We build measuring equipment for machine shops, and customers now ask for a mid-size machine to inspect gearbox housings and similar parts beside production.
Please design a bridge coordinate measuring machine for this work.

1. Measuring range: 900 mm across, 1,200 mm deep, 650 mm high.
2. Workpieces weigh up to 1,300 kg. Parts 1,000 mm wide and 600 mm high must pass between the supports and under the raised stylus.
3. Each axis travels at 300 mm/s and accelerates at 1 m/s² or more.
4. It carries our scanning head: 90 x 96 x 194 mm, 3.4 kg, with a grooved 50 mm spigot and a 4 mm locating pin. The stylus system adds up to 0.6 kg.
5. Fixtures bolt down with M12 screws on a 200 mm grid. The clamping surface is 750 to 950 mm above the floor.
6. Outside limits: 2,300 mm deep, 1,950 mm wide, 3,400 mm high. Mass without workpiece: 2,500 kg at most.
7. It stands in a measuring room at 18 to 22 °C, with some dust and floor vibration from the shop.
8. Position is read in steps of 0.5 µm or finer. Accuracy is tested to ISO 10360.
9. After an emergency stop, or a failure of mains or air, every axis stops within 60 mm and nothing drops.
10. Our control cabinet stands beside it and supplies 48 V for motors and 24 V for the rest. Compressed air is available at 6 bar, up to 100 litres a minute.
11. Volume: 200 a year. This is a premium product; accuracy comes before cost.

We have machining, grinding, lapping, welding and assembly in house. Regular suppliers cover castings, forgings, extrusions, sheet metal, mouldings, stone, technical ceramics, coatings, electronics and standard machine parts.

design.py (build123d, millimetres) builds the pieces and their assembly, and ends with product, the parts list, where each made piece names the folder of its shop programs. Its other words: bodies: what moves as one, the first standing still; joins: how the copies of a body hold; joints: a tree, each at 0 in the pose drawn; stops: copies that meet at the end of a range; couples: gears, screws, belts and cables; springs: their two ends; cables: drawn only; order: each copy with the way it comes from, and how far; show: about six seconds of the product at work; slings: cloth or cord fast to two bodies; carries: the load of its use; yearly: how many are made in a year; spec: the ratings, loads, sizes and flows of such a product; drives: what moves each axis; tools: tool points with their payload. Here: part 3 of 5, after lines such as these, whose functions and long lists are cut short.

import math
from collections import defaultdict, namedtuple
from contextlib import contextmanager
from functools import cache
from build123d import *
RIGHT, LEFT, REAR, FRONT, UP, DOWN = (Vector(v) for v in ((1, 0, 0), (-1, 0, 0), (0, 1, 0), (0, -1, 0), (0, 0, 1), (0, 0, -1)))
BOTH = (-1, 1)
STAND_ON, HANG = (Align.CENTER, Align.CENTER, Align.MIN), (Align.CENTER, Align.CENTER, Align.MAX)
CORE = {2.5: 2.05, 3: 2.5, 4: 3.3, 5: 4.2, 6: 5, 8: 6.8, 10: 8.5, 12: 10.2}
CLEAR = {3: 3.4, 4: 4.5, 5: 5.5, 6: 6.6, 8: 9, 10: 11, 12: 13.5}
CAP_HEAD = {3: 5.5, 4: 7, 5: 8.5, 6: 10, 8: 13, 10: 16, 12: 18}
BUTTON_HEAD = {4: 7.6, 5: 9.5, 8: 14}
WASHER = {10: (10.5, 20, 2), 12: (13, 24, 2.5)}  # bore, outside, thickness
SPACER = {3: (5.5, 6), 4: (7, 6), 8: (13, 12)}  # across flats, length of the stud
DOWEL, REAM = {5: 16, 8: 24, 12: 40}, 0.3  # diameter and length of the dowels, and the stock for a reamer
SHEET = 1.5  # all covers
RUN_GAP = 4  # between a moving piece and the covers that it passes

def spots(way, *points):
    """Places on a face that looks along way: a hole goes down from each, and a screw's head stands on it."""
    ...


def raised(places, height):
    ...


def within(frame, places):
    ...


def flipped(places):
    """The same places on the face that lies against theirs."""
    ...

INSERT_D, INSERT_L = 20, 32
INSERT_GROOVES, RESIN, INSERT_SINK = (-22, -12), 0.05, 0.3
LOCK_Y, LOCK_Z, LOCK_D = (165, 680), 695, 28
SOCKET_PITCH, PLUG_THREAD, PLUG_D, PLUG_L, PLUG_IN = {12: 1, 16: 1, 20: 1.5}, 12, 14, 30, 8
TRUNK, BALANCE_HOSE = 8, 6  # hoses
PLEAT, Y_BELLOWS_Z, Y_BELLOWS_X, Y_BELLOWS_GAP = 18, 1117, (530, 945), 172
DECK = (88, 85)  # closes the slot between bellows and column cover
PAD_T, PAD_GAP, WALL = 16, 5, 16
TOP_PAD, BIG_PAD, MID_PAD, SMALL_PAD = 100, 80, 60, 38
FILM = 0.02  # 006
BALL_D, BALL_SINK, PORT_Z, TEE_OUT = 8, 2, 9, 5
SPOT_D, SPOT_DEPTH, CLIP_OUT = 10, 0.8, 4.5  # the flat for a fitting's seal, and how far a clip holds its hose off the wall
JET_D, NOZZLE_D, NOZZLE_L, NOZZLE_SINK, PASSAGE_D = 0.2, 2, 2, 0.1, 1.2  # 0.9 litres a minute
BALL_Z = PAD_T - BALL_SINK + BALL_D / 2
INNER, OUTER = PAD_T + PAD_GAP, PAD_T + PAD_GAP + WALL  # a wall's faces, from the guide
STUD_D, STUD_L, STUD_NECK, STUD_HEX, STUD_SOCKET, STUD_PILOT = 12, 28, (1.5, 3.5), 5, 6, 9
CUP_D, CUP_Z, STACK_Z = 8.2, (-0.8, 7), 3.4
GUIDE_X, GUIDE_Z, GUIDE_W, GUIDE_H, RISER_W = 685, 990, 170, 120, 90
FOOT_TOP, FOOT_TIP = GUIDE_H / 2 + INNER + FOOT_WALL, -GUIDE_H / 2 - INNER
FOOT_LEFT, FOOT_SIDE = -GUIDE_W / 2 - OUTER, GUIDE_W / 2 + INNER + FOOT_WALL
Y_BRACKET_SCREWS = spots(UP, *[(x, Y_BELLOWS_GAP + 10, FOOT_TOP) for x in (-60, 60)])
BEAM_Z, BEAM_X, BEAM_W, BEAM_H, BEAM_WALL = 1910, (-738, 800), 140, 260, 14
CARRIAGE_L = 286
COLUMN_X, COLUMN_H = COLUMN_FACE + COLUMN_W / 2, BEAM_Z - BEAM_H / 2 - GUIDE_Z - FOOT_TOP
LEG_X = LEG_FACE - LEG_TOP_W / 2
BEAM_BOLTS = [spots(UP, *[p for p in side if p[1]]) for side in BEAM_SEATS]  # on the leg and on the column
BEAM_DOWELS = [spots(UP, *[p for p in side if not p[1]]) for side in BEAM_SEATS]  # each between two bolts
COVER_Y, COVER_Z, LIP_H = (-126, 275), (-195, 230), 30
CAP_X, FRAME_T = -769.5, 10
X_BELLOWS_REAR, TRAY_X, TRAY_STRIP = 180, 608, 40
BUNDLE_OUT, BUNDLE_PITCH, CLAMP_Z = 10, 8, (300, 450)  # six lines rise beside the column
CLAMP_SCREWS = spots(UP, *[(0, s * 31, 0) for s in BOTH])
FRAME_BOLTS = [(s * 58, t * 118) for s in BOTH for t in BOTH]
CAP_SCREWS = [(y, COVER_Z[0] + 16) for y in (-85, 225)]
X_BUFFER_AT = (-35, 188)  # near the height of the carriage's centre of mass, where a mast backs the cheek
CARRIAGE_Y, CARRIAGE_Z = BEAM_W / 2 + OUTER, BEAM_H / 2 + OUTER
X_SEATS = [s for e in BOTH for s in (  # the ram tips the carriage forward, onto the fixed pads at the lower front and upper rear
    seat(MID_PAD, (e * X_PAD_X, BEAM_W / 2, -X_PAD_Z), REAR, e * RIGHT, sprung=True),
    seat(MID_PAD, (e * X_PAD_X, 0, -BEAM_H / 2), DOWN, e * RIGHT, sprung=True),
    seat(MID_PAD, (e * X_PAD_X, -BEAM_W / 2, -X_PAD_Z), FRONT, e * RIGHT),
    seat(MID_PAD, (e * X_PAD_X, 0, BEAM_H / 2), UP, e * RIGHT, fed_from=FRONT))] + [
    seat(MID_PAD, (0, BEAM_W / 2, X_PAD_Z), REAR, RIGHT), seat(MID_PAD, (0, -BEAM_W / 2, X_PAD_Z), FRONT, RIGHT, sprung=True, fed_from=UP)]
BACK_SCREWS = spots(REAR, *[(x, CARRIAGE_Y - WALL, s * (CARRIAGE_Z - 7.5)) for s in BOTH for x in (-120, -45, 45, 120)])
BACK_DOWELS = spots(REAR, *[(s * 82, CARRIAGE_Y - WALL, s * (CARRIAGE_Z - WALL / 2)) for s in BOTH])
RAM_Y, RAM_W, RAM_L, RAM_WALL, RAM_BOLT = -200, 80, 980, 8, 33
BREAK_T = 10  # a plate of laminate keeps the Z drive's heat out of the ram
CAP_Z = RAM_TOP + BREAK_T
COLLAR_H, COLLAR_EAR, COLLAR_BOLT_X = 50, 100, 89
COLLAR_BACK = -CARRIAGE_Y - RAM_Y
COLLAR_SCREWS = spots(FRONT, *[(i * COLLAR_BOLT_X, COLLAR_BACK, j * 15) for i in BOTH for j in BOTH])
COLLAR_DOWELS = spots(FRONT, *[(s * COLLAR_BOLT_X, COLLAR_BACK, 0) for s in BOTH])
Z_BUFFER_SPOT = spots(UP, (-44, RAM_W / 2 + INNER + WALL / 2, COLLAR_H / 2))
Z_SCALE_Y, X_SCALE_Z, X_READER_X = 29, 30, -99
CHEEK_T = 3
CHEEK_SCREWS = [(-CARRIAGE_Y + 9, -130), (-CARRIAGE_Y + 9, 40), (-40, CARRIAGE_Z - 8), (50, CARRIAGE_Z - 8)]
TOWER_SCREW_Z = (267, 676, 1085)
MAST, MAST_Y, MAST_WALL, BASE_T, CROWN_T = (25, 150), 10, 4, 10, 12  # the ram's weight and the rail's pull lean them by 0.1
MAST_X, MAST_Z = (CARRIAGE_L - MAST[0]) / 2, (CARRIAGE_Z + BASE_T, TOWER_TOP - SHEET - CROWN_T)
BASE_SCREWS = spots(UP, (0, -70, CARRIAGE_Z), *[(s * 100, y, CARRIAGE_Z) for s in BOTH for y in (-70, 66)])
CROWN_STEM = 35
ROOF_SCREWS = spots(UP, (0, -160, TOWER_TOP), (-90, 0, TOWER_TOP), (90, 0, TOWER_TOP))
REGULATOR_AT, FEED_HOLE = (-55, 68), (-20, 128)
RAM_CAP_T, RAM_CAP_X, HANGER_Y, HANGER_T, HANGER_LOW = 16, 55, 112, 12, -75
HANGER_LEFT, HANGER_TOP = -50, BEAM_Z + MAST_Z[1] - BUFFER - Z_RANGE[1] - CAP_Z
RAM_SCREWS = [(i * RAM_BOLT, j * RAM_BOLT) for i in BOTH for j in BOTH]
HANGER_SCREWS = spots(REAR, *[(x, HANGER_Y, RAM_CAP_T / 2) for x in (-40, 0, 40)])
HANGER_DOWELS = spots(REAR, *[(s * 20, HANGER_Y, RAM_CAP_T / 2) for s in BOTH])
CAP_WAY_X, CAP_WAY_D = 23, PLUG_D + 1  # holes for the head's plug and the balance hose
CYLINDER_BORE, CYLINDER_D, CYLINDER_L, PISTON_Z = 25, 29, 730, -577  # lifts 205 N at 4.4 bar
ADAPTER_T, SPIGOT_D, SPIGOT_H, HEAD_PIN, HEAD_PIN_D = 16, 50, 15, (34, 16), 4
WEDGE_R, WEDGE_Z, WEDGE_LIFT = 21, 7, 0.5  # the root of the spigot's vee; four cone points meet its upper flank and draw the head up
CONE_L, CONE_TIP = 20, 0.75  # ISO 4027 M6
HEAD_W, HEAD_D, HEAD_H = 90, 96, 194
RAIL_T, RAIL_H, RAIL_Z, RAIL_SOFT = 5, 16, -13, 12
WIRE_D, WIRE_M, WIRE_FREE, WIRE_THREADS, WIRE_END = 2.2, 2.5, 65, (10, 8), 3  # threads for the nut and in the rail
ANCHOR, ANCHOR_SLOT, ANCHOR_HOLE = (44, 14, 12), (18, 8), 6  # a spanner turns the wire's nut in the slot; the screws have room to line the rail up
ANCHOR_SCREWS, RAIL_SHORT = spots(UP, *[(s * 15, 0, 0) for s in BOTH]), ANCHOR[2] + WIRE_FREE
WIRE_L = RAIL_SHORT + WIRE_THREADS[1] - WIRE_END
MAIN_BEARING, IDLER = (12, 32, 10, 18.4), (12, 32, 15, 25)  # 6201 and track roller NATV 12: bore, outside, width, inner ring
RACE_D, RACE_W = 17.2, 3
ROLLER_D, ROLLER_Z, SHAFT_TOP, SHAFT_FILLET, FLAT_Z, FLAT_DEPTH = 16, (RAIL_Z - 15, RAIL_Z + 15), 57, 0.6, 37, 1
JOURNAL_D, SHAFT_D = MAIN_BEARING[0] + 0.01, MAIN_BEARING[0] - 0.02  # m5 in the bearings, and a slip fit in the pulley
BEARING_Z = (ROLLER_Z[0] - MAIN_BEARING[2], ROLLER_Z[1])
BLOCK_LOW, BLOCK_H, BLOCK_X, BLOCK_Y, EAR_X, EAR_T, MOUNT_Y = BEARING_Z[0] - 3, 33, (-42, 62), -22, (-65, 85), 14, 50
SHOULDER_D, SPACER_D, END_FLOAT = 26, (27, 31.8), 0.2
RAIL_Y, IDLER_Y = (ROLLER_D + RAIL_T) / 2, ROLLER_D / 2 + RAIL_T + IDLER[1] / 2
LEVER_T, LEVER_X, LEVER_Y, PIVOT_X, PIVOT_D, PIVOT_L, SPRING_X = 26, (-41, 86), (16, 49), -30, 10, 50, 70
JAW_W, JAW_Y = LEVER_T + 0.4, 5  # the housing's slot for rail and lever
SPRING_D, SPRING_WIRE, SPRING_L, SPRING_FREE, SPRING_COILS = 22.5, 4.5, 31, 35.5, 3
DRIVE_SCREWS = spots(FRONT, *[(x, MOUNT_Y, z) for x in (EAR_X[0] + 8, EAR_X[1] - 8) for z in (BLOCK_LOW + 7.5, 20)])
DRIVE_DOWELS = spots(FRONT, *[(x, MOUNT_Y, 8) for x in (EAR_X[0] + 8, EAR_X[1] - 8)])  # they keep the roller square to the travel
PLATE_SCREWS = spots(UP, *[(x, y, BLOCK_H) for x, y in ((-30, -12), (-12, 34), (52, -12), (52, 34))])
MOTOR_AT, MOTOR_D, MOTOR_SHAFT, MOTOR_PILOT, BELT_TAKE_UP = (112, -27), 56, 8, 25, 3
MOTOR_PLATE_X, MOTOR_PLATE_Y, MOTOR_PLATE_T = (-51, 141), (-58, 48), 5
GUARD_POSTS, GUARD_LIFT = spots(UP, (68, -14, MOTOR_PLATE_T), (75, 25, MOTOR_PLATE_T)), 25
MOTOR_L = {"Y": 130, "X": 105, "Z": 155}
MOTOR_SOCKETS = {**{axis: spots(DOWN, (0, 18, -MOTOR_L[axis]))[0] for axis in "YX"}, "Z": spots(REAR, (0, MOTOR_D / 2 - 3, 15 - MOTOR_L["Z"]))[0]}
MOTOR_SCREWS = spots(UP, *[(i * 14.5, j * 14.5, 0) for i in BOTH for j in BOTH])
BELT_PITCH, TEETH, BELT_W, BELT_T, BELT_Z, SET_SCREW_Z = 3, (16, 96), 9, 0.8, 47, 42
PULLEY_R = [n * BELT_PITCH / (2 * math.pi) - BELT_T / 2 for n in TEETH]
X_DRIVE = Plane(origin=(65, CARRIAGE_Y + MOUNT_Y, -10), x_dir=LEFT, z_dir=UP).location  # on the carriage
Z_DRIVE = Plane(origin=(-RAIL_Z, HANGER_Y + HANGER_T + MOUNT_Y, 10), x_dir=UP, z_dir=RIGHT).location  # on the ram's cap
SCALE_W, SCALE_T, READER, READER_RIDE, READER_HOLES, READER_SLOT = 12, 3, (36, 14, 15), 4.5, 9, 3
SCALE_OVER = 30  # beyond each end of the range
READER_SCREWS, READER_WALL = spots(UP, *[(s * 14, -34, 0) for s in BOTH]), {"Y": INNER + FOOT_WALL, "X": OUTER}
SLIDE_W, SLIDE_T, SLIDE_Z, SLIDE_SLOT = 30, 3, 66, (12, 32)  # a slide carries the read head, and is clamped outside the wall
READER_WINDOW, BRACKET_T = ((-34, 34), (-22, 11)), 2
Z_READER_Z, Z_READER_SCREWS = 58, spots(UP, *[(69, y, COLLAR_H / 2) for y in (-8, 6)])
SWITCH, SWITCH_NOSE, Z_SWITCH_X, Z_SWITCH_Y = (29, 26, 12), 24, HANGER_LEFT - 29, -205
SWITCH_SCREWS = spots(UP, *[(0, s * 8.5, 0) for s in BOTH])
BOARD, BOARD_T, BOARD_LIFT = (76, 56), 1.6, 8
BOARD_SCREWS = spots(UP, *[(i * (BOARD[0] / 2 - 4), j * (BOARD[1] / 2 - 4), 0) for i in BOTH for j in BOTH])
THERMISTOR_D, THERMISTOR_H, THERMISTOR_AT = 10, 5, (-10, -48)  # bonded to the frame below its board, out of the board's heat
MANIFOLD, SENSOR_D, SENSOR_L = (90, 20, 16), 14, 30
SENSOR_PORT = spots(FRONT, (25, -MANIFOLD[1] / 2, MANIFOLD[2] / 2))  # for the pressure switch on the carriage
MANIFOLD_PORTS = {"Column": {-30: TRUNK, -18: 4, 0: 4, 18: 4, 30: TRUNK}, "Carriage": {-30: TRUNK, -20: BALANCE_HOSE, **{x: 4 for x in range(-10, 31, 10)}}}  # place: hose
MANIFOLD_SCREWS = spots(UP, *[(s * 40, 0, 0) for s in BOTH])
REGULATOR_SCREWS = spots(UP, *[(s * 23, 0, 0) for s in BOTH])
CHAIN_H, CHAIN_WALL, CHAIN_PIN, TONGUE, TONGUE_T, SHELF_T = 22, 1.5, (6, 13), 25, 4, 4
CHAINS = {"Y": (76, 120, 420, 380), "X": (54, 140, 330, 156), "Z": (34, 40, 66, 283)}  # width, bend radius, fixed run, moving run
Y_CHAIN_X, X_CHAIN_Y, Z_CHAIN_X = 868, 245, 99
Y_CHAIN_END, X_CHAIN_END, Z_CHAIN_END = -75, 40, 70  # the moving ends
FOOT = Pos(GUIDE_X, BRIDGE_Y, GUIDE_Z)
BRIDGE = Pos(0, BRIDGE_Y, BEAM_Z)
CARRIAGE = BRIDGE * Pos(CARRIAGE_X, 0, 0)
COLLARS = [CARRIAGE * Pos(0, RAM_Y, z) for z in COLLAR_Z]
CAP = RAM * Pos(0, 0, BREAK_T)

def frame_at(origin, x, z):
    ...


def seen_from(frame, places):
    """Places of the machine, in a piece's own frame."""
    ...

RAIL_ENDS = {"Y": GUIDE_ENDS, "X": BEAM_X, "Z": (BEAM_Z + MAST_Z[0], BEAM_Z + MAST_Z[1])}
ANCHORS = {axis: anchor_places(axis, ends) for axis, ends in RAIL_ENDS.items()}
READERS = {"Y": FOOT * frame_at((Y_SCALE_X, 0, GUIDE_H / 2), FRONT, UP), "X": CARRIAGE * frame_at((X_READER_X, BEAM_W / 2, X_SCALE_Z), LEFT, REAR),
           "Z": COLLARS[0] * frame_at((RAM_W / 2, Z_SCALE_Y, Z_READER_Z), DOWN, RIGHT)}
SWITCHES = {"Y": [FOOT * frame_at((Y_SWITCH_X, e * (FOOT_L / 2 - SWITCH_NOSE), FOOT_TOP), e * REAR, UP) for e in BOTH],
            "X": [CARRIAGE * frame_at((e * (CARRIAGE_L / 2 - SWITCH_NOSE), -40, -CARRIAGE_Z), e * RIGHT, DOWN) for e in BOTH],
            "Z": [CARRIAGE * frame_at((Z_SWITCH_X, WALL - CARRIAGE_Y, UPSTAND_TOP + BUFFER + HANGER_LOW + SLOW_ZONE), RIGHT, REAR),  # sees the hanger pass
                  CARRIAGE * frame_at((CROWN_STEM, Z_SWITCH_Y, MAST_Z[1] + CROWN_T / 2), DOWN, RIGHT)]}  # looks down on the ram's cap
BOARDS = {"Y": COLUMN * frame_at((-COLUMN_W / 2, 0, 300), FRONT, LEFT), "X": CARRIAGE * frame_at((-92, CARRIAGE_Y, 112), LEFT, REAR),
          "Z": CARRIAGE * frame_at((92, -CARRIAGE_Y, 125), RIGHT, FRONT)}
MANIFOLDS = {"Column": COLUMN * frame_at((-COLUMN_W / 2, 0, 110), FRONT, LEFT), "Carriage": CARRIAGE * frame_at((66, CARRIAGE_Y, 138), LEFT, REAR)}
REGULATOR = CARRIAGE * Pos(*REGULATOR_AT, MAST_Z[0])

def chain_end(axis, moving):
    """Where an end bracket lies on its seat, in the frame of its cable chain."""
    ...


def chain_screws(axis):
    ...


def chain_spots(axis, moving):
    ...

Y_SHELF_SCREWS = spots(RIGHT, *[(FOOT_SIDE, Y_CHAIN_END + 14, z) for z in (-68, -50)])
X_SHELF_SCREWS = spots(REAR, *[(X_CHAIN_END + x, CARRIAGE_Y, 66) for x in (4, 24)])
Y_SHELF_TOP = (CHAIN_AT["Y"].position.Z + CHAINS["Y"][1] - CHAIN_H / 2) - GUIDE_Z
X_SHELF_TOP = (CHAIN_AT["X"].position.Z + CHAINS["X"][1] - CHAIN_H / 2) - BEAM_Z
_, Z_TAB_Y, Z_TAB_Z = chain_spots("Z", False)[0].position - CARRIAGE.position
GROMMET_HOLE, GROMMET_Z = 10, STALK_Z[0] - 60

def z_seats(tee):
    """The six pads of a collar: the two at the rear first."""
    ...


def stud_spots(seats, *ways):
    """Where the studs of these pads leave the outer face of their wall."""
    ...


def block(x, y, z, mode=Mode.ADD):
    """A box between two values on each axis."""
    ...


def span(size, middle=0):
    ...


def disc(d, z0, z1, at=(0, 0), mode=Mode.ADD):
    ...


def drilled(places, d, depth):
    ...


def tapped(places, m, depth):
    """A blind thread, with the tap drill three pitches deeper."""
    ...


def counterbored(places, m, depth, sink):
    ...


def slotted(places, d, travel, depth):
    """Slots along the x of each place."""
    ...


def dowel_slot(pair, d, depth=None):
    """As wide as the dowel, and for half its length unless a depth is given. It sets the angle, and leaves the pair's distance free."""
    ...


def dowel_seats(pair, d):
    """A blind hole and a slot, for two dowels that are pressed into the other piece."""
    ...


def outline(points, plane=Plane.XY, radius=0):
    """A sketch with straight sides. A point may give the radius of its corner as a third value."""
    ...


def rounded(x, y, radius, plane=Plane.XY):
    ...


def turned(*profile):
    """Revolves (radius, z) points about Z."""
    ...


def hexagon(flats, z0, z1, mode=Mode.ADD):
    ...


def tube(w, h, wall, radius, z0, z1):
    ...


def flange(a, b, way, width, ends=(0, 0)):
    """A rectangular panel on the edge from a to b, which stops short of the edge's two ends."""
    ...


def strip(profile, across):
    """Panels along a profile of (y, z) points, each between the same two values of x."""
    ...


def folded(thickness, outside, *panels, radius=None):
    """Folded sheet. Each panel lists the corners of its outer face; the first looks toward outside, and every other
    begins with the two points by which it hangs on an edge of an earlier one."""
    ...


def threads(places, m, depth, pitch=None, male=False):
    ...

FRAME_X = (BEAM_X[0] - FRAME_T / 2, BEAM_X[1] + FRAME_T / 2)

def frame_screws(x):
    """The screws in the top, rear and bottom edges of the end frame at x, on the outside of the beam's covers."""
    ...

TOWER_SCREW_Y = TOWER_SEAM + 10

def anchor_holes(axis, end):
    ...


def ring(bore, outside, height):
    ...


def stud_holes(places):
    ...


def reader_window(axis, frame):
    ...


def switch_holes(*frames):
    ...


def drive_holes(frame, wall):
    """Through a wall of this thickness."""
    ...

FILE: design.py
def make_back_plate():
    face = Plane.XZ.offset(-CARRIAGE_Y)
    with BuildPart() as plate:
        extrude(rounded(span(CARRIAGE_L), span(2 * CARRIAGE_Z), 6, face), WALL, dir=FRONT)
        extrude(rounded((-60, 60), (-140, -65), 12, face), WALL, dir=FRONT, mode=Mode.SUBTRACT)
        stud_holes(stud_spots(X_SEATS, REAR))
        drilled(raised(BACK_SCREWS, WALL), CLEAR[6], WALL)
        drilled(spots(REAR, (FEED_HOLE[0], CARRIAGE_Y, FEED_HOLE[1])), 24, WALL)
        drilled(raised(BACK_DOWELS, WALL), 5, WALL)
        reader_window("X", CARRIAGE)
        drive_holes(X_DRIVE, WALL)
        drilled(X_SHELF_SCREWS, 5, WALL)
        tapped(seen_from(CARRIAGE, within(BOARDS["X"], BOARD_SCREWS)), 3, 8)
        tapped(seen_from(CARRIAGE, within(MANIFOLDS["Carriage"], MANIFOLD_SCREWS)), 4, 11)
    return plate.part


def make_collar():
    out, ear = RAM_W / 2 + OUTER, COLLAR_BACK - 20
    half = [(out, -out, 12), (out, ear, 6.5), (COLLAR_EAR, ear), (COLLAR_EAR, COLLAR_BACK), (out - WALL, COLLAR_BACK), (out - WALL, out, 6.5)]
    with BuildPart() as collar:
        extrude(outline(half + [(-x, *rest) for x, *rest in half[::-1]]), COLLAR_H / 2, both=True)
        extrude(rounded(span(RAM_W + 2 * INNER), span(RAM_W + 2 * INNER), 12), COLLAR_H / 2, both=True, mode=Mode.SUBTRACT)
        drilled(stud_spots(z_seats(UP), LEFT, RIGHT, FRONT, REAR), STUD_D, WALL)
        drilled(raised(COLLAR_SCREWS, 20), CLEAR[6], 20)
        drilled(raised(COLLAR_DOWELS, 20), 5, 20)
        tapped(Z_BUFFER_SPOT, 6, 12)
        tapped(Z_READER_SCREWS, 3, 8)
    return collar.part


# ======== Beam, ram and tower frame
BEAM_SCREWS = [raised(side, BEAM_WALL) for side in BEAM_BOLTS]
BEAM_THREADS = [p for s, x in zip(BOTH, BEAM_X) for p in spots(s * RIGHT, *[(x, y, z) for y, z in FRAME_BOLTS])]


def make_beam():
    with BuildPart() as beam:
        block(BEAM_X, span(BEAM_W), span(BEAM_H))
        chamfer(beam.edges().filter_by(Axis.X), 1.5)
        extrude(rounded(span(BEAM_W - 2 * BEAM_WALL), span(BEAM_H - 2 * BEAM_WALL), 20, Plane.YZ), BEAM_X[1], both=True, mode=Mode.SUBTRACT)
        for bolts_at, dowels_at in zip(BEAM_SCREWS, BEAM_DOWELS):
            drilled(bolts_at, CLEAR[10], BEAM_WALL)
            drilled(raised(bolts_at, BEAM_H - BEAM_WALL), 22, BEAM_WALL + 2)  # for the key
            drilled(flipped(dowels_at[:1]), 8, BEAM_WALL)
            dowel_slot(flipped(dowels_at), 8, BEAM_WALL)
        drilled(spots(DOWN, *[(x, 0, -BEAM_H / 2) for x in (LEG_X, COLUMN_X)]), 24, BEAM_WALL)  # for the left pad's hose
        drilled(BEAM_THREADS, 8, 20)
    return beam.part


def make_end_frame():
    with BuildPart() as frame:
        extrude(rounded((COVER_Y[0] + SHEET + 0.5, COVER_Y[1] - SHEET), (COVER_Z[0] + SHEET, COVER_Z[1] - SHEET), 4, Plane.YZ), FRAME_T / 2, both=True)
        for y, z in (((-45, 45), (-100, 100)), ((90, 245), (10, 195)), ((90, 200), (-165, -60)), ((0, 65), (145, 195))):
            extrude(rounded(y, z, 15, Plane.YZ), FRAME_T / 2, both=True, mode=Mode.SUBTRACT)
        drilled(spots(RIGHT, *[(FRAME_T / 2, *p) for p in FRAME_BOLTS]), CLEAR[8], FRAME_T)
        drilled(spots(RIGHT, *[(FRAME_T / 2, *p) for p in CAP_SCREWS]), 4, FRAME_T)
        drilled(spots(RIGHT, (FRAME_T / 2, *X_BUFFER_AT)), 8, FRAME_T)
        drilled(seen_from(BRIDGE * Pos(FRAME_X[1], 0), anchor_holes("X", 0)), 5, FRAME_T)
        tapped([p for side in frame_screws(0) for p in raised(side, -SHEET)], 4, 12)
    return frame.part


def make_cheek():
    front, top, rear = COVER_Y[0] + 2, COVER_Z[1] - 2, X_BELLOWS_REAR - RUN_GAP
    low, lip, ledge = COVER_Z[0] + SHEET + RUN_GAP, (COVER_Y[0] + SHEET + RUN_GAP, COVER_Z[0] + LIP_H + RUN_GAP), top - PLEAT + RUN_GAP
    with BuildPart() as cheek:  # the bellows end on it; it keeps clear of the tray, its lip and the rear cover's ledge
        extrude(outline([(front, lip[1]), lip, (lip[0], low), (WALL - CARRIAGE_Y, low), (WALL - CARRIAGE_Y, CARRIAGE_Z - WALL, 6), (CARRIAGE_Y - WALL, CARRIAGE_Z - WALL),
                         (CARRIAGE_Y + 30, ledge), (rear, ledge), (rear, top), (front, top)], Plane.YZ), CHEEK_T / 2, both=True)
        drilled(spots(RIGHT, *[(CHEEK_T / 2, *p) for p in CHEEK_SCREWS]), CLEAR[4], CHEEK_T)
    return cheek.part


MAST_L = MAST_Z[1] - MAST_Z[0]


def make_mast():
    with BuildPart() as mast:
        tube(*MAST, MAST_WALL, 0, 0, MAST_L)
        for s in BOTH:
            drilled(spots(s * RIGHT, *[(s * MAST[0] / 2, TOWER_SCREW_Y - MAST_Y, z - MAST_Z[0]) for z in TOWER_SCREW_Z]), 4, MAST_WALL)
    return mast.part


def make_mast_base():
    with BuildPart() as base:
        extrude(rounded(span(CARRIAGE_L), (WALL - CARRIAGE_Y + 2, CARRIAGE_Y - WALL), 6, Plane.XY.offset(CARRIAGE_Z)), BASE_T, dir=UP)
        drilled(raised(stud_spots(X_SEATS, UP), BASE_T), 25, BASE_T)
        drilled(raised(BASE_SCREWS, BASE_T), CLEAR[8], BASE_T)
        drilled(seen_from(CARRIAGE, anchor_holes("Z", 0)), 5, BASE_T)
        drilled(seen_from(CARRIAGE, within(REGULATOR, REGULATOR_SCREWS)), 4, BASE_T)
    return base.part


ROD_SCREW = spots(UP, (0, RAM_Y, MAST_Z[1] + CROWN_T))
TOP_BUFFER = spots(DOWN, (0, RAM_Y + HANGER_Y + 3, MAST_Z[1]))

def make_crown():
    x, (near, far) = CARRIAGE_L / 2, span(MAST[1] + 16, MAST_Y)
    half = [(CROWN_STEM, RAM_Y - 25, 4), (CROWN_STEM, RAM_Y + 15, 8), (x, near, 4), (x, far, 4)]
    with BuildPart() as crown:
        extrude(outline(half + [(-a, *rest) for a, *rest in half[::-1]], Plane.XY.offset(MAST_Z[1])), CROWN_T, dir=UP)
        counterbored(ROD_SCREW, 5, CROWN_T, 6)
        drilled(raised(ROOF_SCREWS, -SHEET), 4, CROWN_T)
        drilled(TOP_BUFFER, 6, CROWN_T)
        drilled(seen_from(CARRIAGE, anchor_holes("Z", 1)), 5, CROWN_T)
        switch_holes(CARRIAGE.inverse() * SWITCHES["Z"][1])
    return crown.part


def make_chain_tab():
    left, root, (low, high) = Z_CHAIN_X - CHAINS["Z"][0] / 2, MAST_X - MAST[0] / 2, span(30, Z_TAB_Z)
    with BuildPart() as tab:
        extrude(outline([(left, low, 3), (root, low), (root, high), (left, high, 3)], Plane.XZ.offset(-Z_TAB_Y)), SHELF_T, dir=REAR)
        drilled(seen_from(CARRIAGE, chain_spots("Z", False)), 4, SHELF_T)
    return tab.part


RAM_THREADS = spots(UP, *[(*p, 0) for p in RAM_SCREWS]) + spots(DOWN, *[(*p, -RAM_L) for p in RAM_SCREWS])


def make_ram():
    with BuildPart() as ram:
        block(span(RAM_W), span(RAM_W), (-RAM_L, 0))
        chamfer(ram.edges().filter_by(Axis.Z), 0.8)
        extrude(rounded(span(RAM_W - 2 * RAM_WALL), span(RAM_W - 2 * RAM_WALL), 16), RAM_L, dir=DOWN, mode=Mode.SUBTRACT)
        drilled(RAM_THREADS, 5, 14)
    return ram.part


def make_thermal_break():
    with BuildPart() as plate:
        extrude(rounded(span(RAM_W), span(RAM_W), 2), BREAK_T, dir=UP)
        extrude(rounded(span(RAM_W - 2 * RAM_WALL), span(RAM_W - 2 * RAM_WALL), 16), BREAK_T, dir=UP, mode=Mode.SUBTRACT)
        drilled(raised(RAM_THREADS[:4], BREAK_T), CLEAR[5], BREAK_T)
    return plate.part


def make_ram_cap():
    with BuildPart() as cap:
        extrude(rounded(span(2 * RAM_CAP_X), (-RAM_W / 2 - 6, HANGER_Y), 6), RAM_CAP_T, dir=UP)
        drilled(spots(UP, *[(*p, RAM_CAP_T) for p in RAM_SCREWS]), CLEAR[5], RAM_CAP_T)
        drilled(spots(UP, (0, 0, RAM_CAP_T)), 16, RAM_CAP_T)  # M16 x 1.5, for the cylinder's nose
        drilled(spots(UP, *[(s * CAP_WAY_X, 0, RAM_CAP_T) for s in BOTH]), CAP_WAY_D, RAM_CAP_T)
        tapped(HANGER_SCREWS, 6, 16)
        dowel_seats(HANGER_DOWELS, 5)
    return cap.part


def make_hanger():
    arm = Z_CHAIN_END + TONGUE
    with BuildPart() as hanger:
        extrude(outline([(HANGER_LEFT, HANGER_LOW), (RAM_CAP_X, HANGER_LOW), (RAM_CAP_X, arm - 34), (Z_CHAIN_X + 18, arm - 24), (Z_CHAIN_X + 18, arm + 2), (RAM_CAP_X, arm + 12), (RAM_CAP_X, HANGER_TOP),
                         (-20, HANGER_TOP), (HANGER_LEFT, 60)], Plane.XZ.offset(-HANGER_Y), 8), HANGER_T, dir=REAR)
        counterbored(raised(HANGER_SCREWS, HANGER_T), 6, HANGER_T, 6.5)
        drilled(flipped(HANGER_DOWELS), 5, HANGER_T)
        drive_holes(Z_DRIVE, HANGER_T)
        drilled(seen_from(CAP, chain_spots("Z", True)), 4, HANGER_T)
    return hanger.part


HEAD_SET_SCREWS = [p for way in (LEFT, RIGHT, FRONT, REAR) for p in spots(way, way * (WEDGE_R + WEDGE_LIFT + CONE_TIP + CONE_L) + UP * (WEDGE_Z + WEDGE_LIFT))]


def make_head_adapter():
    with BuildPart() as adapter:
        extrude(rounded(span(HEAD_W), span(HEAD_D), 4), ADAPTER_T, dir=UP)
        disc(SPIGOT_D, 0, ADAPTER_T, mode=Mode.SUBTRACT)
        counterbored(spots(DOWN, *[(*p, 0) for p in RAM_SCREWS]), 5, ADAPTER_T, 6)
        drilled(spots(DOWN, (*HEAD_PIN, 0)), HEAD_PIN_D, ADAPTER_T)  # H7, clocks the head
        drilled(raised(HEAD_SET_SCREWS, 8), 6, CONE_L + 8)
    return adapter.part


def make_balance_cylinder():
    with BuildPart() as barrel:
        turned((0, -CYLINDER_L), (CYLINDER_D / 2, -CYLINDER_L), (CYLINDER_D / 2, 0), (8, 0), (8, RAM_CAP_T - 1), (3.03, RAM_CAP_T - 1), (3.03, -16), (CYLINDER_BORE / 2, -16),
               (CYLINDER_BORE / 2, 8 - CYLINDER_L), (0, 8 - CYLINDER_L))
        block((-CAP_WAY_X - 5, -CYLINDER_BORE / 2 - 1), span(10), (-14, -2))  # push-in elbow on the rod side
        disc(BALANCE_HOSE + 0.2, -10, -2, (-CAP_WAY_X, 0), Mode.SUBTRACT)
        disc(CORE[5], -CYLINDER_L, 8 - CYLINDER_L, mode=Mode.SUBTRACT)  # the other port stays open
    return barrel.part


ROD_TOP = BEAM_Z + MAST_Z[1] - CAP_Z


def make_balance_rod():
    r = CYLINDER_BORE / 2 - 0.03
    with BuildPart() as rod:  # with its piston, and a ball joint at the top
        turned((0, PISTON_Z - 14), (r, PISTON_Z - 14), (r, PISTON_Z), (3, PISTON_Z), (3, ROD_TOP - 26), (7, ROD_TOP - 22), (7, ROD_TOP), (0, ROD_TOP))
        disc(5, ROD_TOP - 13, ROD_TOP, mode=Mode.SUBTRACT)
    return rod.part


# ======== Drive unit
PIVOT_SPOT = spots(DOWN, (PIVOT_X, IDLER_Y, BLOCK_LOW + PIVOT_L))  # where the pivot's shoulder seats


def make_drive_housing():
    ear, r = MOUNT_Y - EAR_T, MAIN_BEARING[1] / 2
    with BuildPart() as housing:
        extrude(outline([(BLOCK_X[0], BLOCK_Y, 6), (BLOCK_X[1], BLOCK_Y, 6), (BLOCK_X[1], ear, 8.5), (EAR_X[1], ear), (EAR_X[1], MOUNT_Y), (EAR_X[0], MOUNT_Y), (EAR_X[0], ear),
                         (BLOCK_X[0], ear, 8.5)], Plane.XY.offset(BLOCK_LOW)), BLOCK_H - BLOCK_LOW, dir=UP)
        revolve(outline([(0, BLOCK_LOW), (SHOULDER_D / 2, BLOCK_LOW), (SHOULDER_D / 2, BEARING_Z[0]), (r, BEARING_Z[0]), (r, BLOCK_H - 0.5), (r + 0.5, BLOCK_H), (0, BLOCK_H)], Plane.XZ),
                Axis.Z, mode=Mode.SUBTRACT)  # 32 H7
        block(EAR_X, (JAW_Y, MOUNT_Y), span(JAW_W, RAIL_Z), Mode.SUBTRACT)
        drilled(raised(DRIVE_SCREWS, EAR_T), CLEAR[6], EAR_T)
        drilled(flipped(DRIVE_DOWELS), 5, EAR_T)
        tapped(PLATE_SCREWS, 5, 11)
        drilled(raised(PIVOT_SPOT, PIVOT_L), PIVOT_D, PIVOT_L)
        tapped(PIVOT_SPOT, 8, 15)
    return housing.part


def make_drive_shaft():
    (low, high), end, seat_top = ROLLER_Z, BEARING_Z[0], BEARING_Z[1] + MAIN_BEARING[2]
    journal, roller, r = JOURNAL_D / 2, ROLLER_D / 2, SHAFT_D / 2
    with BuildPart() as shaft:  # the thick part is the friction roller
        turned((0, end), (journal - 0.8, end), (journal, end + 0.8), (journal, low, SHAFT_FILLET), (roller, low), (roller, high), (journal, high, SHAFT_FILLET), (journal, seat_top),
               (r, seat_top), (r, SHAFT_TOP - 0.8), (r - 0.8, SHAFT_TOP), (0, SHAFT_TOP))
        block((-SHAFT_D, FLAT_DEPTH - r), span(SHAFT_D), (FLAT_Z, SHAFT_TOP), Mode.SUBTRACT)
    return shaft.part


def make_bearing_spacer():
    return ring(*SPACER_D, BLOCK_H - BEARING_Z[1] - MAIN_BEARING[2] - END_FLOAT)


def make_main_inner_ring():
    with BuildPart() as inner:
        add(ring(MAIN_BEARING[0], MAIN_BEARING[3], MAIN_BEARING[2]))
        chamfer(inner.edges().filter_by(GeomType.CIRCLE).sort_by(SortBy.RADIUS)[:2], SHAFT_FILLET)
        with Locations((0, 0, (MAIN_BEARING[2] - RACE_W) / 2)):
            add(ring(RACE_D, MAIN_BEARING[1], RACE_W), mode=Mode.SUBTRACT)
    return inner.part


def make_main_outer_ring():
    with BuildPart() as outer:
        add(ring(MAIN_BEARING[3] + 0.1, *MAIN_BEARING[1:3]))
        with Locations((0, 0, (MAIN_BEARING[2] - RACE_W + 0.1) / 2)):
            add(ring(RACE_D + 0.1, SHOULDER_D, RACE_W - 0.1))
    return outer.part


def make_idler_inner_ring():
    return ring(IDLER[0], IDLER[3], IDLER[2])


def make_idler_outer_ring():
    return ring(IDLER[3] + 0.1, IDLER[1], IDLER[2] - 1)


FORK_W, FORK_L = IDLER[2] + 0.1, 44


def make_pressure_lever():
    with BuildPart() as lever:
        extrude(rounded(LEVER_X, LEVER_Y, 4), LEVER_T / 2, both=True)
        with BuildSketch(Plane.XZ):
            SlotOverall(FORK_L, FORK_W)
        extrude(amount=MOUNT_Y, dir=REAR, mode=Mode.SUBTRACT)
        drilled(spots(UP, (0, IDLER_Y, LEVER_T / 2)), IDLER[0], LEVER_T)
        drilled(spots(UP, (PIVOT_X, IDLER_Y, LEVER_T / 2)), PIVOT_D, LEVER_T)
        drilled(spots(REAR, (SPRING_X, MOUNT_Y, 0)), SPRING_D + 0.5, SPRING_L)
    return lever.part


def make_pivot_screw():
    r, head = PIVOT_D / 2 - 0.02, PIVOT_L + 0.1
    with BuildPart() as screw:  # ISO 7379
        turned((0, -13), (4, -13), (4, 0), (r, 0), (r, head), (8, head), (8, head + 7), (0, head + 7))
        hexagon(5, head + 3, head + 7, Mode.SUBTRACT)
    return screw.part


def make_idler_pin():
    with BuildPart() as pin:  # m6 in H7; the housing's jaws keep it from walking out
        disc(IDLER[0], 0, LEVER_T)
        chamfer(pin.edges(), 1.2)
    return pin.part


def make_pressure_spring():
    return ring(SPRING_D - 2 * SPRING_WIRE, SPRING_D, SPRING_L)  # the room that its coils take


MOTOR = Pos(*MOTOR_AT, BLOCK_H)
BELT_ANGLE = math.degrees(math.atan2(MOTOR_AT[1], MOTOR_AT[0]))


def make_motor_plate():
    with BuildPart() as plate:  # also keeps the bearings in; the slots tension the belt
        extrude(rounded(MOTOR_PLATE_X, MOTOR_PLATE_Y, 6), MOTOR_PLATE_T, dir=UP)
        disc(SHOULDER_D, 0, MOTOR_PLATE_T, mode=Mode.SUBTRACT)
        drilled(raised(PLATE_SCREWS, MOTOR_PLATE_T - BLOCK_H), CLEAR[5], MOTOR_PLATE_T)
        drilled(GUARD_POSTS, 4, MOTOR_PLATE_T)
        motor = Pos(*MOTOR_AT, MOTOR_PLATE_T)
        slotted([motor], MOTOR_PILOT + 0.5, BELT_TAKE_UP, MOTOR_PLATE_T)
        slotted(within(motor, MOTOR_SCREWS), CLEAR[4], BELT_TAKE_UP, MOTOR_PLATE_T)
    return plate.part


def make_belt_guard():
    (left, right), (front, rear), z = MOTOR_PLATE_X, MOTOR_PLATE_Y, MOTOR_PLATE_T + GUARD_LIFT + SHEET
    top, skirt = [(left, rear, z), (left, front, z), (right, front, z), (right, rear, z)], GUARD_LIFT + SHEET - 1
    with BuildPart() as guard:  # open toward the wall, so that it slides off the other way
        add(folded(SHEET, UP, top, flange(*top[0:2], DOWN, skirt, (0, 1.8)), flange(*top[1:3], DOWN, skirt, (1.8, 1.8)), flange(*top[2:4], DOWN, skirt, (1.8, 0))))
        drilled(raised(GUARD_POSTS, GUARD_LIFT + SHEET), CLEAR[4], SHEET)
    return guard.part


def make_motor(axis):
    length = MOTOR_L[axis]
    with BuildPart() as case:
        turned((MOTOR_SHAFT / 2 + 0.03, 2), (MOTOR_PILOT / 2, 2), (MOTOR_PILOT / 2, 0), (MOTOR_D / 2, 0), (MOTOR_D / 2, 30 - length), (MOTOR_D / 2 - 1.5, 30 - length), (MOTOR_D / 2 - 1.5, -length),
               (0, -length), (0, 8 - length), (MOTOR_SHAFT / 2 + 0.03, 8 - length), (MOTOR_SHAFT / 2 + 0.03, 34 - length), (17, 34 - length), (17, -14), (MOTOR_SHAFT / 2 + 0.03, -14))
        with Locations(MOTOR_SOCKETS[axis]):
            Cylinder(PLUG_D / 2 + 1, PLUG_IN, align=STAND_ON)
        drilled(raised([MOTOR_SOCKETS[axis]], PLUG_IN), PLUG_THREAD, PLUG_IN + 1)
        drilled(MOTOR_SCREWS, 4, 9)
    return case.part


def make_rotor(axis):
    length, r, top = MOTOR_L[axis], MOTOR_SHAFT / 2, BELT_Z + BELT_W + 1.5 - BLOCK_H
    with BuildPart() as rotor:
        turned((0, 10 - length), (r, 10 - length), (r, 34.1 - length), (16.5, 34.1 - length), (16.5, -14.1), (r, -14.1), (r, top), (0, top))
        block((r - 0.5, r), span(MOTOR_SHAFT), (4, top), Mode.SUBTRACT)
    return rotor.part


def pulley_teeth(k):
    with BuildSketch(Plane.XY.offset(BELT_Z - 0.5)) as grooves, PolarLocations(PULLEY_R[k] - 0.25, TEETH[k]):
        Circle(0.9)
    extrude(grooves.sketch, BELT_W + 1, mode=Mode.SUBTRACT)


PULLEY_HUB = (10, 12)  # radii


def make_motor_pulley():
    hub, low, top = PULLEY_HUB[0], BELT_Z - 0.5, BELT_Z + BELT_W + 0.5
    with BuildPart() as pulley:
        turned((MOTOR_SHAFT / 2, SET_SCREW_Z - 3.5), (hub, SET_SCREW_Z - 3.5), (hub, low), (PULLEY_R[0], low), (PULLEY_R[0], top), (hub, top), (hub, top + 1), (MOTOR_SHAFT / 2, top + 1))
        pulley_teeth(0)
        drilled(spots(RIGHT, (hub, 0, SET_SCREW_Z)), 3, hub)
    return pulley.part


def make_drive_pulley():
    hub, low, top, r, bore = PULLEY_HUB[1], BELT_Z - 0.5, BELT_Z + BELT_W + 0.5, PULLEY_R[1], MAIN_BEARING[0] / 2
    with BuildPart() as pulley:
        turned((bore, BLOCK_H + 1), (hub, BLOCK_H + 1), (hub, low), (r, low), (r, top), (r - 6, top), (r - 6, low + 4), (hub, low + 4), (hub, top), (bore, top))
        pulley_teeth(1)
        drilled(spots(LEFT, (-hub, 0, SET_SCREW_Z)), 5, hub)
    return pulley.part


def make_belt():
    far = math.hypot(*MOTOR_AT)
    with BuildPart() as belt:  # its teeth are left out
        for extra, mode in ((BELT_T, Mode.ADD), (0, Mode.SUBTRACT)):
            small, large = (r + extra for r in PULLEY_R)
            way = Vector(1, 0).rotate(Axis.Z, math.degrees(math.acos((large - small) / far)))
            back, motor = Vector(way.X, -way.Y), Vector(far, 0)
            with BuildSketch():
                with BuildLine():
                    ThreePointArc(way * large, (-large, 0), back * large)
                    Line(back * large, motor + back * small)
                    ThreePointArc(motor + back * small, (far + small, 0), motor + way * small)
                    Line(motor + way * small, way * large)
                make_face()
            extrude(amount=BELT_W, dir=UP, mode=mode)
    return belt.part


def rail_length(axis):
    return RAIL_ENDS[axis][1] - RAIL_ENDS[axis][0] - 2 * RAIL_SHORT


def rail_threads(axis):
    return spots(LEFT, (0, 0, 0)) + spots(RIGHT, (rail_length(axis), 0, 0))


def drive_rail(axis):
    length = rail_length(axis)
    with BuildPart() as rail:
        block((0, length), span(RAIL_T), span(RAIL_H))
        tapped(rail_threads(axis), WIRE_M, WIRE_THREADS[1] + 1)
    return rail.part


def make_y_rail():
    return drive_rail("Y")


def make_x_rail():
    return drive_rail("X")


def make_z_rail():
    return drive_rail("Z")


def make_rail_wire():
    r, thread, (first, last) = WIRE_D / 2, WIRE_M / 2, WIRE_THREADS
    with BuildPart() as wire:  # its threads are rolled, and so stand out
        turned((0, 0), (thread, 0), (thread, first), (r, first), (r, WIRE_L - last), (thread, WIRE_L - last), (thread, WIRE_L), (0, WIRE_L))
    return wire.part


def make_rail_anchor():
    with BuildPart() as anchor:
        extrude(rounded(span(ANCHOR[0]), span(ANCHOR[1]), 2), ANCHOR[2], dir=UP)
        block(span(ANCHOR_SLOT[0]), span(ANCHOR[1]), (0, ANCHOR_SLOT[1]), Mode.SUBTRACT)
        disc(WIRE_M + 0.2, 0, ANCHOR[2], mode=Mode.SUBTRACT)
        drilled(raised(ANCHOR_SCREWS, ANCHOR[2]), ANCHOR_HOLE, ANCHOR[2])
    return anchor.part


# ======== Scales, switches, boards, air and chains
def make_scale(first, last):
    with BuildPart() as glass:  # it floats in its glued carrier, pinned at one end (on Z, the lower), and so doesn't grow with its guide; drawn as one
        block((first - SCALE_OVER, last + SCALE_OVER), span(SCALE_W), (0, SCALE_T))
    return glass.part


READER_THREADS = [frame_at((s * READER_HOLES, -READER[1] / 2, READER_RIDE + READER[2] / 2), UP, FRONT) for s in BOTH]


def make_read_head():
    with BuildPart() as head:
        block(span(READER[0]), span(READER[1]), (READER_RIDE, READER_RIDE + READER[2]))
        drilled(READER_THREADS, 3, 8)
    return head.part


SLIDE_FACE = -READER[1] / 2 - SLIDE_T
SLIDE_SCREWS = [frame_at((s * READER_HOLES, SLIDE_FACE, 0), UP, FRONT) for s in BOTH]


def make_reader_slide():
    with BuildPart() as plate:
        extrude(rounded(span(SLIDE_W), (READER_RIDE + 1, SLIDE_Z + 6), 2, Plane.XZ.offset(READER[1] / 2)), SLIDE_T, dir=FRONT)
        drilled(raised(READER_THREADS, SLIDE_T), CLEAR[3], SLIDE_T)
        drilled(within(Pos(0, 0, SLIDE_Z), SLIDE_SCREWS), 3, SLIDE_T)
    return plate.part


def make_reader_bracket():
    y, (low, high) = SLIDE_FACE - BRACKET_T, SLIDE_SLOT
    with BuildPart() as bracket:  # stands on the wall's outside, where the gap is set while the signal is watched
        add(folded(BRACKET_T, UP, *strip([(-42, BRACKET_T), (y, BRACKET_T), (y, high + 6)], span(READER[0] + 6))))
        drilled(raised(READER_SCREWS, BRACKET_T), CLEAR[4], BRACKET_T)
        slotted(within(Pos(0, 0, (low + high) / 2), raised(SLIDE_SCREWS, BRACKET_T)), CLEAR[3], high - low, BRACKET_T)
    return bracket.part


def make_z_reader_bracket():
    y, z, x = Z_SCALE_Y - READER[1] / 2, COLLAR_H / 2, (RAM_W / 2 + READER_RIDE + 1, RAM_W / 2 + OUTER)
    with BuildPart() as bracket:
        add(folded(BRACKET_T, REAR, strip([(y, z), (y, Z_READER_Z + READER[0] / 2)], x)[0], flange((x[1] - WALL, y, z), (x[1], y, z), FRONT, 38)))
        drilled(raised(Z_READER_SCREWS, BRACKET_T), CLEAR[3], BRACKET_T)
        slotted(seen_from(COLLARS[0], within(READERS["Z"], raised(READER_THREADS, BRACKET_T))), CLEAR[3], READER_SLOT, BRACKET_T)  # to set the gap
    return bracket.part


def make_end_switch():
    with BuildPart() as switch:
        block((SWITCH_NOSE - SWITCH[0], SWITCH_NOSE), span(SWITCH[1]), (0, SWITCH[2]))
        counterbored(raised(SWITCH_SCREWS, SWITCH[2]), 3, SWITCH[2], 3)
    return switch.part


def make_buffer(d, length, stud):
    r, (m, reach) = d / 2, stud
    with BuildPart() as buffer:
        turned((0, -reach), (m / 2, -reach), (m / 2, 0), (r, 0), (r, length - 1.5), (r - 1.5, length), (0, length))
    return buffer.part


def make_axis_board():
    with BuildPart() as board:
        extrude(rounded(span(BOARD[0]), span(BOARD[1]), 2), BOARD_T, dir=UP)
        drilled(raised(BOARD_SCREWS, BOARD_T), 3.2, BOARD_T)
    return board.part


def make_thermistor():
    with BuildPart() as cap:
        disc(THERMISTOR_D, 0, THERMISTOR_H)
    return cap.part


def spacer_threads(m, length):
    return threads(spots(UP, (0, 0, 0)), m, SPACER[m][1], male=True) + threads(spots(UP, (0, 0, length)), m, min(2.4 * m, length - 1.5))


def make_spacer(m, length):
    with BuildPart() as spacer:
        hexagon(SPACER[m][0], 0, length)
        disc(m, -SPACER[m][1], 0)
        disc(m, length - min(2.4 * m, length - 1.5), length, mode=Mode.SUBTRACT)
    return spacer.part


def make_manifold(name):
    ports = MANIFOLD_PORTS[name]
    with BuildPart() as bar:
        block(span(MANIFOLD[0]), span(MANIFOLD[1]), (0, MANIFOLD[2]))
        drilled(raised(MANIFOLD_SCREWS, MANIFOLD[2]), CLEAR[4], MANIFOLD[2])
        for x, hose in ports.items():
            drilled(spots(UP, (x, 0, MANIFOLD[2])), hose + 0.2, 10)
        with Locations(Pos(0, 0, 6) * Rot(0, 90, 0)):
            Cylinder(3, max(ports) - min(ports), mode=Mode.SUBTRACT)
        if name == "Carriage":
            drilled(SENSOR_PORT, 5, MANIFOLD[1] / 2)
    return bar.part


def make_pressure_switch():
    with BuildPart() as switch:
        disc(5, -5, 0)
        hexagon(SENSOR_D - 2, 0, 5)
        disc(SENSOR_D, 5, SENSOR_L)
    return switch.part


def make_regulator():
    with BuildPart() as regulator:
        block(span(56), span(30), (0, 4))
        block(span(35), span(35), (4, 40))
        turned((0, 40), (16, 40), (9, 62), (9, 68), (13, 68), (13, 80), (0, 80))
        drilled(raised(REGULATOR_SCREWS, 4), CLEAR[4], 4)
        drilled(spots(REAR, *[(s * 9, 17.5, 24) for s in BOTH]), BALANCE_HOSE + 0.2, 8)
    return regulator.part


def chain_band(radius, runs, height, width, mode):
    out, inn = radius + height / 2, radius - height / 2
    with BuildSketch(Plane.XZ) as band:
        with BuildLine():
            Polyline((0, -out), (runs[0], -out), (runs[0], -inn), (0, -inn))
            ThreePointArc((0, -inn), (-inn, 0), (0, inn))
            Polyline((0, inn), (runs[1], inn), (runs[1], out), (0, out))
            ThreePointArc((0, out), (-out, 0), (0, -out))
        make_face()
    extrude(band.sketch, width / 2, both=True, mode=mode)


def make_chain(axis):
    """A band chain without pins, which runs smoothly: two thin side bands, cross bars that snap open, and two eyes at each end."""
    (outside, radius, *runs), link = CHAINS[axis], 30
    width, turn = outside - 2 * CHAIN_WALL - 0.4, round(math.pi * radius / link)
    links = [Pos(x, 0, s * radius) for s, run in zip(BOTH, runs) for x in range(link // 2, run - link, link)]
    links += [Rot(0, (k + 0.5) * 180 / turn, 0) * Pos(0, 0, -radius) for k in range(turn)]
    with BuildPart() as chain:
        chain_band(radius, runs, CHAIN_H, width, Mode.ADD)
        chain_band(radius, runs, CHAIN_H - 2 * CHAIN_WALL, width - 2 * CHAIN_WALL, Mode.SUBTRACT)
        with Locations(*links):
            Box(link * 0.55, width - 2 * CHAIN_WALL, CHAIN_H + 6, mode=Mode.SUBTRACT)
        for end in (chain_end(axis, False), chain_end(axis, True)):
            with Locations(end):
                for s in BOTH:
                    block((0, 2 * CHAIN_PIN[0]), (s * (width / 2 - CHAIN_WALL), s * width / 2), (TONGUE_T + 0.2, CHAIN_H))
                drilled(spots(REAR, (CHAIN_PIN[0], width / 2, CHAIN_PIN[1])), 6, width)
    return chain.part


def make_chain_end(axis):
    half = CHAINS[axis][0] / 2
    with BuildPart() as end:  # the chain's eyes snap over its two studs
        block((0.2, TONGUE), (-half, half), (0, TONGUE_T))
        for s in BOTH:
            block((0.2, 2 * CHAIN_PIN[0]), (s * (half - CHAIN_WALL), s * half), (0, CHAIN_H))
            with Locations(*spots(-s * REAR, (CHAIN_PIN[0], s * (half - CHAIN_WALL), CHAIN_PIN[1]))):
                Cone(2.9, 2, 0.9, align=STAND_ON)
        drilled(raised(chain_screws(axis), TONGUE_T), CLEAR[4], TONGUE_T)
    return end.part


def make_y_chain_shelf():
    y, z = span(32, Y_CHAIN_END + 14), Y_SHELF_TOP - SHELF_T
    wall = [(FOOT_SIDE, y[0], z), (FOOT_SIDE, y[1], z), (FOOT_SIDE, y[1], -42), (FOOT_SIDE, y[0], -42)]
    with BuildPart() as shelf:
        add(folded(SHELF_T, LEFT, wall, flange(*wall[:2], RIGHT, Y_CHAIN_X + CHAINS["Y"][0] / 2 + 2 - GUIDE_X - FOOT_SIDE)))
        drilled(raised(Y_SHELF_SCREWS, SHELF_T), CLEAR[5], SHELF_T)
        drilled(seen_from(FOOT, chain_spots("Y", True)), 4, SHELF_T)
    return shelf.part


def make_x_chain_shelf():
    with BuildPart() as shelf:
        add(folded(SHELF_T, FRONT, *strip([(CARRIAGE_Y, X_SHELF_TOP - 30), (CARRIAGE_Y, X_SHELF_TOP), (X_CHAIN_Y + CHAINS["X"][0] / 2 - 1, X_SHELF_TOP)], span(38, X_CHAIN_END + 14))))
        drilled(raised(X_SHELF_SCREWS, SHELF_T), CLEAR[5], SHELF_T)
        drilled(seen_from(CARRIAGE, chain_spots("X", True)), 4, SHELF_T)
    return shelf.part


def bellows_bracket(side):
    y, low, top = side * (Y_BELLOWS_GAP - BRACKET_T), Y_BELLOWS_Z + RUN_GAP - GUIDE_Z, Y_BELLOWS_Z + PLEAT - BRACKET_T - GUIDE_Z
    left, right, foot = Y_BELLOWS_X[0] - GUIDE_X, Y_BELLOWS_X[1] - GUIDE_X, 75
    face = [(x, y, z) for x, z in ((-foot, FOOT_TOP), (foot, FOOT_TOP), (foot, low), (right, low), (right, top), (left, top), (left, low), (-foot, low))]
    with BuildPart() as bracket:
        add(folded(BRACKET_T, side * FRONT, face, flange(*face[:2], side * REAR, 22), flange((left, y, top), (left + DECK[0], y, top), side * FRONT, DECK[1])))
        drilled(raised([Rot(0, 0, 90 - 90 * side) * p for p in Y_BRACKET_SCREWS], BRACKET_T), CLEAR[4], BRACKET_T)
    return bracket.part


def make_front_bellows_bracket():
    return bellows_bracket(-1)


def make_rear_bellows_bracket():
    return bellows_bracket(1)


# ======== Standard parts
@cache
def make_screw(m, length):
    with BuildPart() as screw:  # ISO 4762
        turned((0, -length), (m / 2 - 0.4, -length), (m / 2, 0.4 - length), (m / 2, 0), (CAP_HEAD[m] / 2, 0), (CAP_HEAD[m] / 2, m * 0.9), (CAP_HEAD[m] / 2 - m * 0.1, m), (0, m))
        hexagon({3: 2.5, 4: 3, 5: 4, 6: 5, 8: 6, 10: 8, 12: 10}[m], m * 0.45, m, Mode.SUBTRACT)
    return screw.part


@cache
def make_button_screw(m, length):
    r, h = BUTTON_HEAD[m] / 2, 0.55 * m
    with BuildPart() as screw:  # ISO 7380
        turned((0, -length), (m / 2 - 0.4, -length), (m / 2, 0.4 - length), (m / 2, 0), (r, 0), (r, h * 0.15), (r * 0.85, h * 0.5), (r * 0.45, h), (0, h))
        hexagon({4: 2.5, 5: 3, 8: 5}[m], h * 0.4, h, Mode.SUBTRACT)
    return screw.part


def make_set_screw(m, length):
    with BuildPart() as screw:  # ISO 4026
        turned((0, -length), (m / 2 - 0.4, -length), (m / 2, 0.4 - length), (m / 2, 0), (0, 0))
        hexagon(m / 2, -m / 2, 0, Mode.SUBTRACT)
    return screw.part


def make_cone_screw():
    with BuildPart() as screw:  # ISO 4027
        turned((0, -CONE_L), (CONE_TIP, -CONE_L), (3, 3 - CONE_TIP - CONE_L), (3, 0), (0, 0))
        hexagon(3, -3, 0, Mode.SUBTRACT)
    return screw.part


def make_beam_screw():
    _, outside, thick = WASHER[10]
    with BuildPart() as screw:  # with its captive washer
        with Locations((0, 0, thick)):
            add(make_screw(10, 30))
        disc(outside, 0, thick)
    return screw.part


def make_dowel(d):
    with BuildPart() as pin:  # ISO 2338, m6
        disc(d, 0, DOWEL[d])
        chamfer(pin.edges(), d / 10)
    return pin.part


def make_wire_nut():
    with BuildPart() as nut:  # ISO 10511
        hexagon(5, 0, 2)
        turned((0, 2), (2.35, 2), (2, 2.75), (0, 2.75))
        disc(WIRE_M, 0, 2.75, mode=Mode.SUBTRACT)
    return nut.part


def make_thin_nut(m, flats, height):
    with BuildPart() as nut:  # ISO 4035
        hexagon(flats, 0, height)
        disc(m, 0, height, mode=Mode.SUBTRACT)
    return nut.part


def make_washer(m):
    return ring(*WASHER[m])  # ISO 7089


def make_cable_clamp():
    with BuildPart() as clamp:  # its two rubber-lined halves grip the six lines; drawn as one
        block(span(14), span(72), (0, BUNDLE_OUT + 8))
        block(span(14), span(6 * BUNDLE_PITCH + 0.4), span(TRUNK + 0.2, BUNDLE_OUT), Mode.SUBTRACT)
        drilled(raised(CLAMP_SCREWS, BUNDLE_OUT + 8), CLEAR[4], BUNDLE_OUT + 8)
    return clamp.part


def make_cable_clip():
    with BuildPart() as clip:
        block(span(16), span(12), (0, 1.5))
        block(span(6), span(8), (0, 8.5))
        drilled(spots(RIGHT, (3, 0, CLIP_OUT)), 4.2, 6)
    return clip.part


def make_clinch_nut():
    with BuildPart() as nut:
        turned((2, -0.9), (2.7, -0.9), (2.7, 0), (3.95, 0), (3.95, 2), (2, 2))
    return nut.part


def make_grommet(sheet):
    r = GROMMET_HOLE / 2
    with BuildPart() as grommet:  # a flange outside, and a bead that snaps through
        turned((r / 2, 1.5), (r + 1.5, 1.5), (r + 2, 0), (r, 0), (r, -sheet), (r + 0.5, -sheet), (r - 0.5, -sheet - 1.5), (r / 2, -sheet - 1.5))
    return grommet.part


def make_cover_screw():
    with BuildPart() as screw:
        turned((0, -11), (4, -11), (4, 0), (LOCK_D / 2, 0), (LOCK_D / 2, 1.5), (LOCK_D / 2 - 2, 3), (0, 3))
        hexagon(5, -1, 3, Mode.SUBTRACT)
    return screw.part


def make_table_insert():
    r = INSERT_D / 2 - RESIN
    with BuildPart() as insert:  # two grooves key it in the resin
        grooves = [p for z in INSERT_GROOVES for p in ((r, z), (r - 1, z), (r - 1, z + 3), (r, z + 3))]
        turned((6, -INSERT_L), (r - 0.5, -INSERT_L), (r, 0.5 - INSERT_L), *grooves, (r, 0), (6.5, 0), (6, -0.5))
    return insert.part


# ======== Assembly: where each copy stands, what it moves with, and how it gets there
PLACES, BODIES, JOINS, ORDER = defaultdict(list), defaultdict(list), [], [[]]


def copies(piece, places, body):
    names = []
    for place in places if isinstance(places, list) else [places]:
        PLACES[piece].append(place)
        names.append(f"{piece}-{len(PLACES[piece])}")
    BODIES[body] += names
    return names


def step(names, way=None, travel=0, **more):
    ORDER[-1].append({"put": names, **({"from": tuple(way), "travel": travel} if way else {}), **more})
    return names


def put(piece, places, body, way=None, travel=0, **more):
    return step(copies(piece, places, body), way, travel, **more)


def insert(piece, places, body, travel):
    """Puts each copy in along its own axis; those that come from the same side go in one step."""
    ways = defaultdict(list)
    for name, place in zip(names := copies(piece, places, body), places):
        ways[tuple(round(v, 6) for v in Plane(place).z_dir)].append(name)
    for way, some in ways.items():
        step(some, way, travel)
    return names


def screws(m, length, places, body, kind="Screw", clear=4):
    return insert(f"{kind} M{m}x{length}", places, body, length + clear)


def buttons(m, length, places, body):
    return screws(m, length, places, body, "Button screw")

def bolts(m, length, places, body):
    """Screws on washers, which spare the stone."""
    insert(f"Washer M{m}", places, body, 30)
    screws(m, length, raised(places, WASHER[m][2]), body)


def join(kind, some, *others):
    JOINS.extend([a, b, kind] for a in some for other in others for b in other)


def dowels(d, places, host, body):
    """Presses dowels half-way into the host."""
    join("press", insert(f"Dowel {d}x{DOWEL[d]}", raised(places, -DOWEL[d] / 2), body, DOWEL[d]), host)


@contextmanager
def on_bench(name, way=None, travel=0, **more):
    """What is built inside goes into the machine as one."""
    ORDER.append([])
    yield
    steps = ORDER.pop()
    ORDER[-1].append({"group": name, "steps": steps})
    step([f"@{name}"], way, travel, **more)


def axes(frame):
    plane = Plane(frame)
    return plane.x_dir, plane.y_dir, plane.z_dir


PAD_NAMES = {TOP_PAD: "Top pad", BIG_PAD: "Large pad", MID_PAD: "Medium pad", SMALL_PAD: "Small pad"}


def fit_pad(pad, frame, body, way, travel):
    at = frame * pad.at * Pos(0, 0, FILM)
    port, across, face = axes(at)
    with on_bench(f"pad {len(PLACES['Nozzle']) + 1}", way, travel):
        join("glue", put(PAD_NAMES[pad.d], at, body), put("Nozzle", at * Pos(0, 0, NOZZLE_SINK), body, -face, 6))
        insert("Air elbow" if pad.fed_from else "Air tee", [frame_at((at * Pos(pad.d / 2 - SPOT_DEPTH, 0, PORT_Z)).position, pad.fed_from or across, port)], body, 8)


def fit_stud(at, sprung, body):
    ball = at * Pos(0, 0, FILM + BALL_Z)
    if sprung:
        insert("Pad ball", [ball], body, STUD_L)
        insert("Disc spring stack", [ball * Pos(0, 0, STACK_Z)], body, STUD_L)
    insert("Spring stud" if sprung else "Ball stud", [ball], body, STUD_L + 8)
    insert("Lock nut", [at * Pos(0, 0, OUTER)], body, 16)


def fit_bearings(frame, seats, body, travel):
    """Each pad slides in along its guide; its stud is then set, and locked."""
    for pad in seats:
        fit_pad(pad, frame, body, axes(frame * pad.at)[0], travel)
        fit_stud(frame * pad.at, pad.sprung, body)


def fit_rail(axis, body):
    """The rail with a wire, an anchor and a nut at each end."""
    put(f"{axis} rail", ANCHORS[axis][0] * Pos(0, 0, RAIL_SHORT) * Rot(0, -90, 0), body)
    for at in ANCHORS[axis]:
        outward = -axes(at)[2]
        put("Rail wire", at * Pos(0, 0, WIRE_END), body, outward, 12)
        put("Rail anchor", at, body, outward, 16)
        put("Wire nut", at * Pos(0, 0, ANCHOR_SLOT[1]) * Rot(180, 0, 0), body, outward, 12)
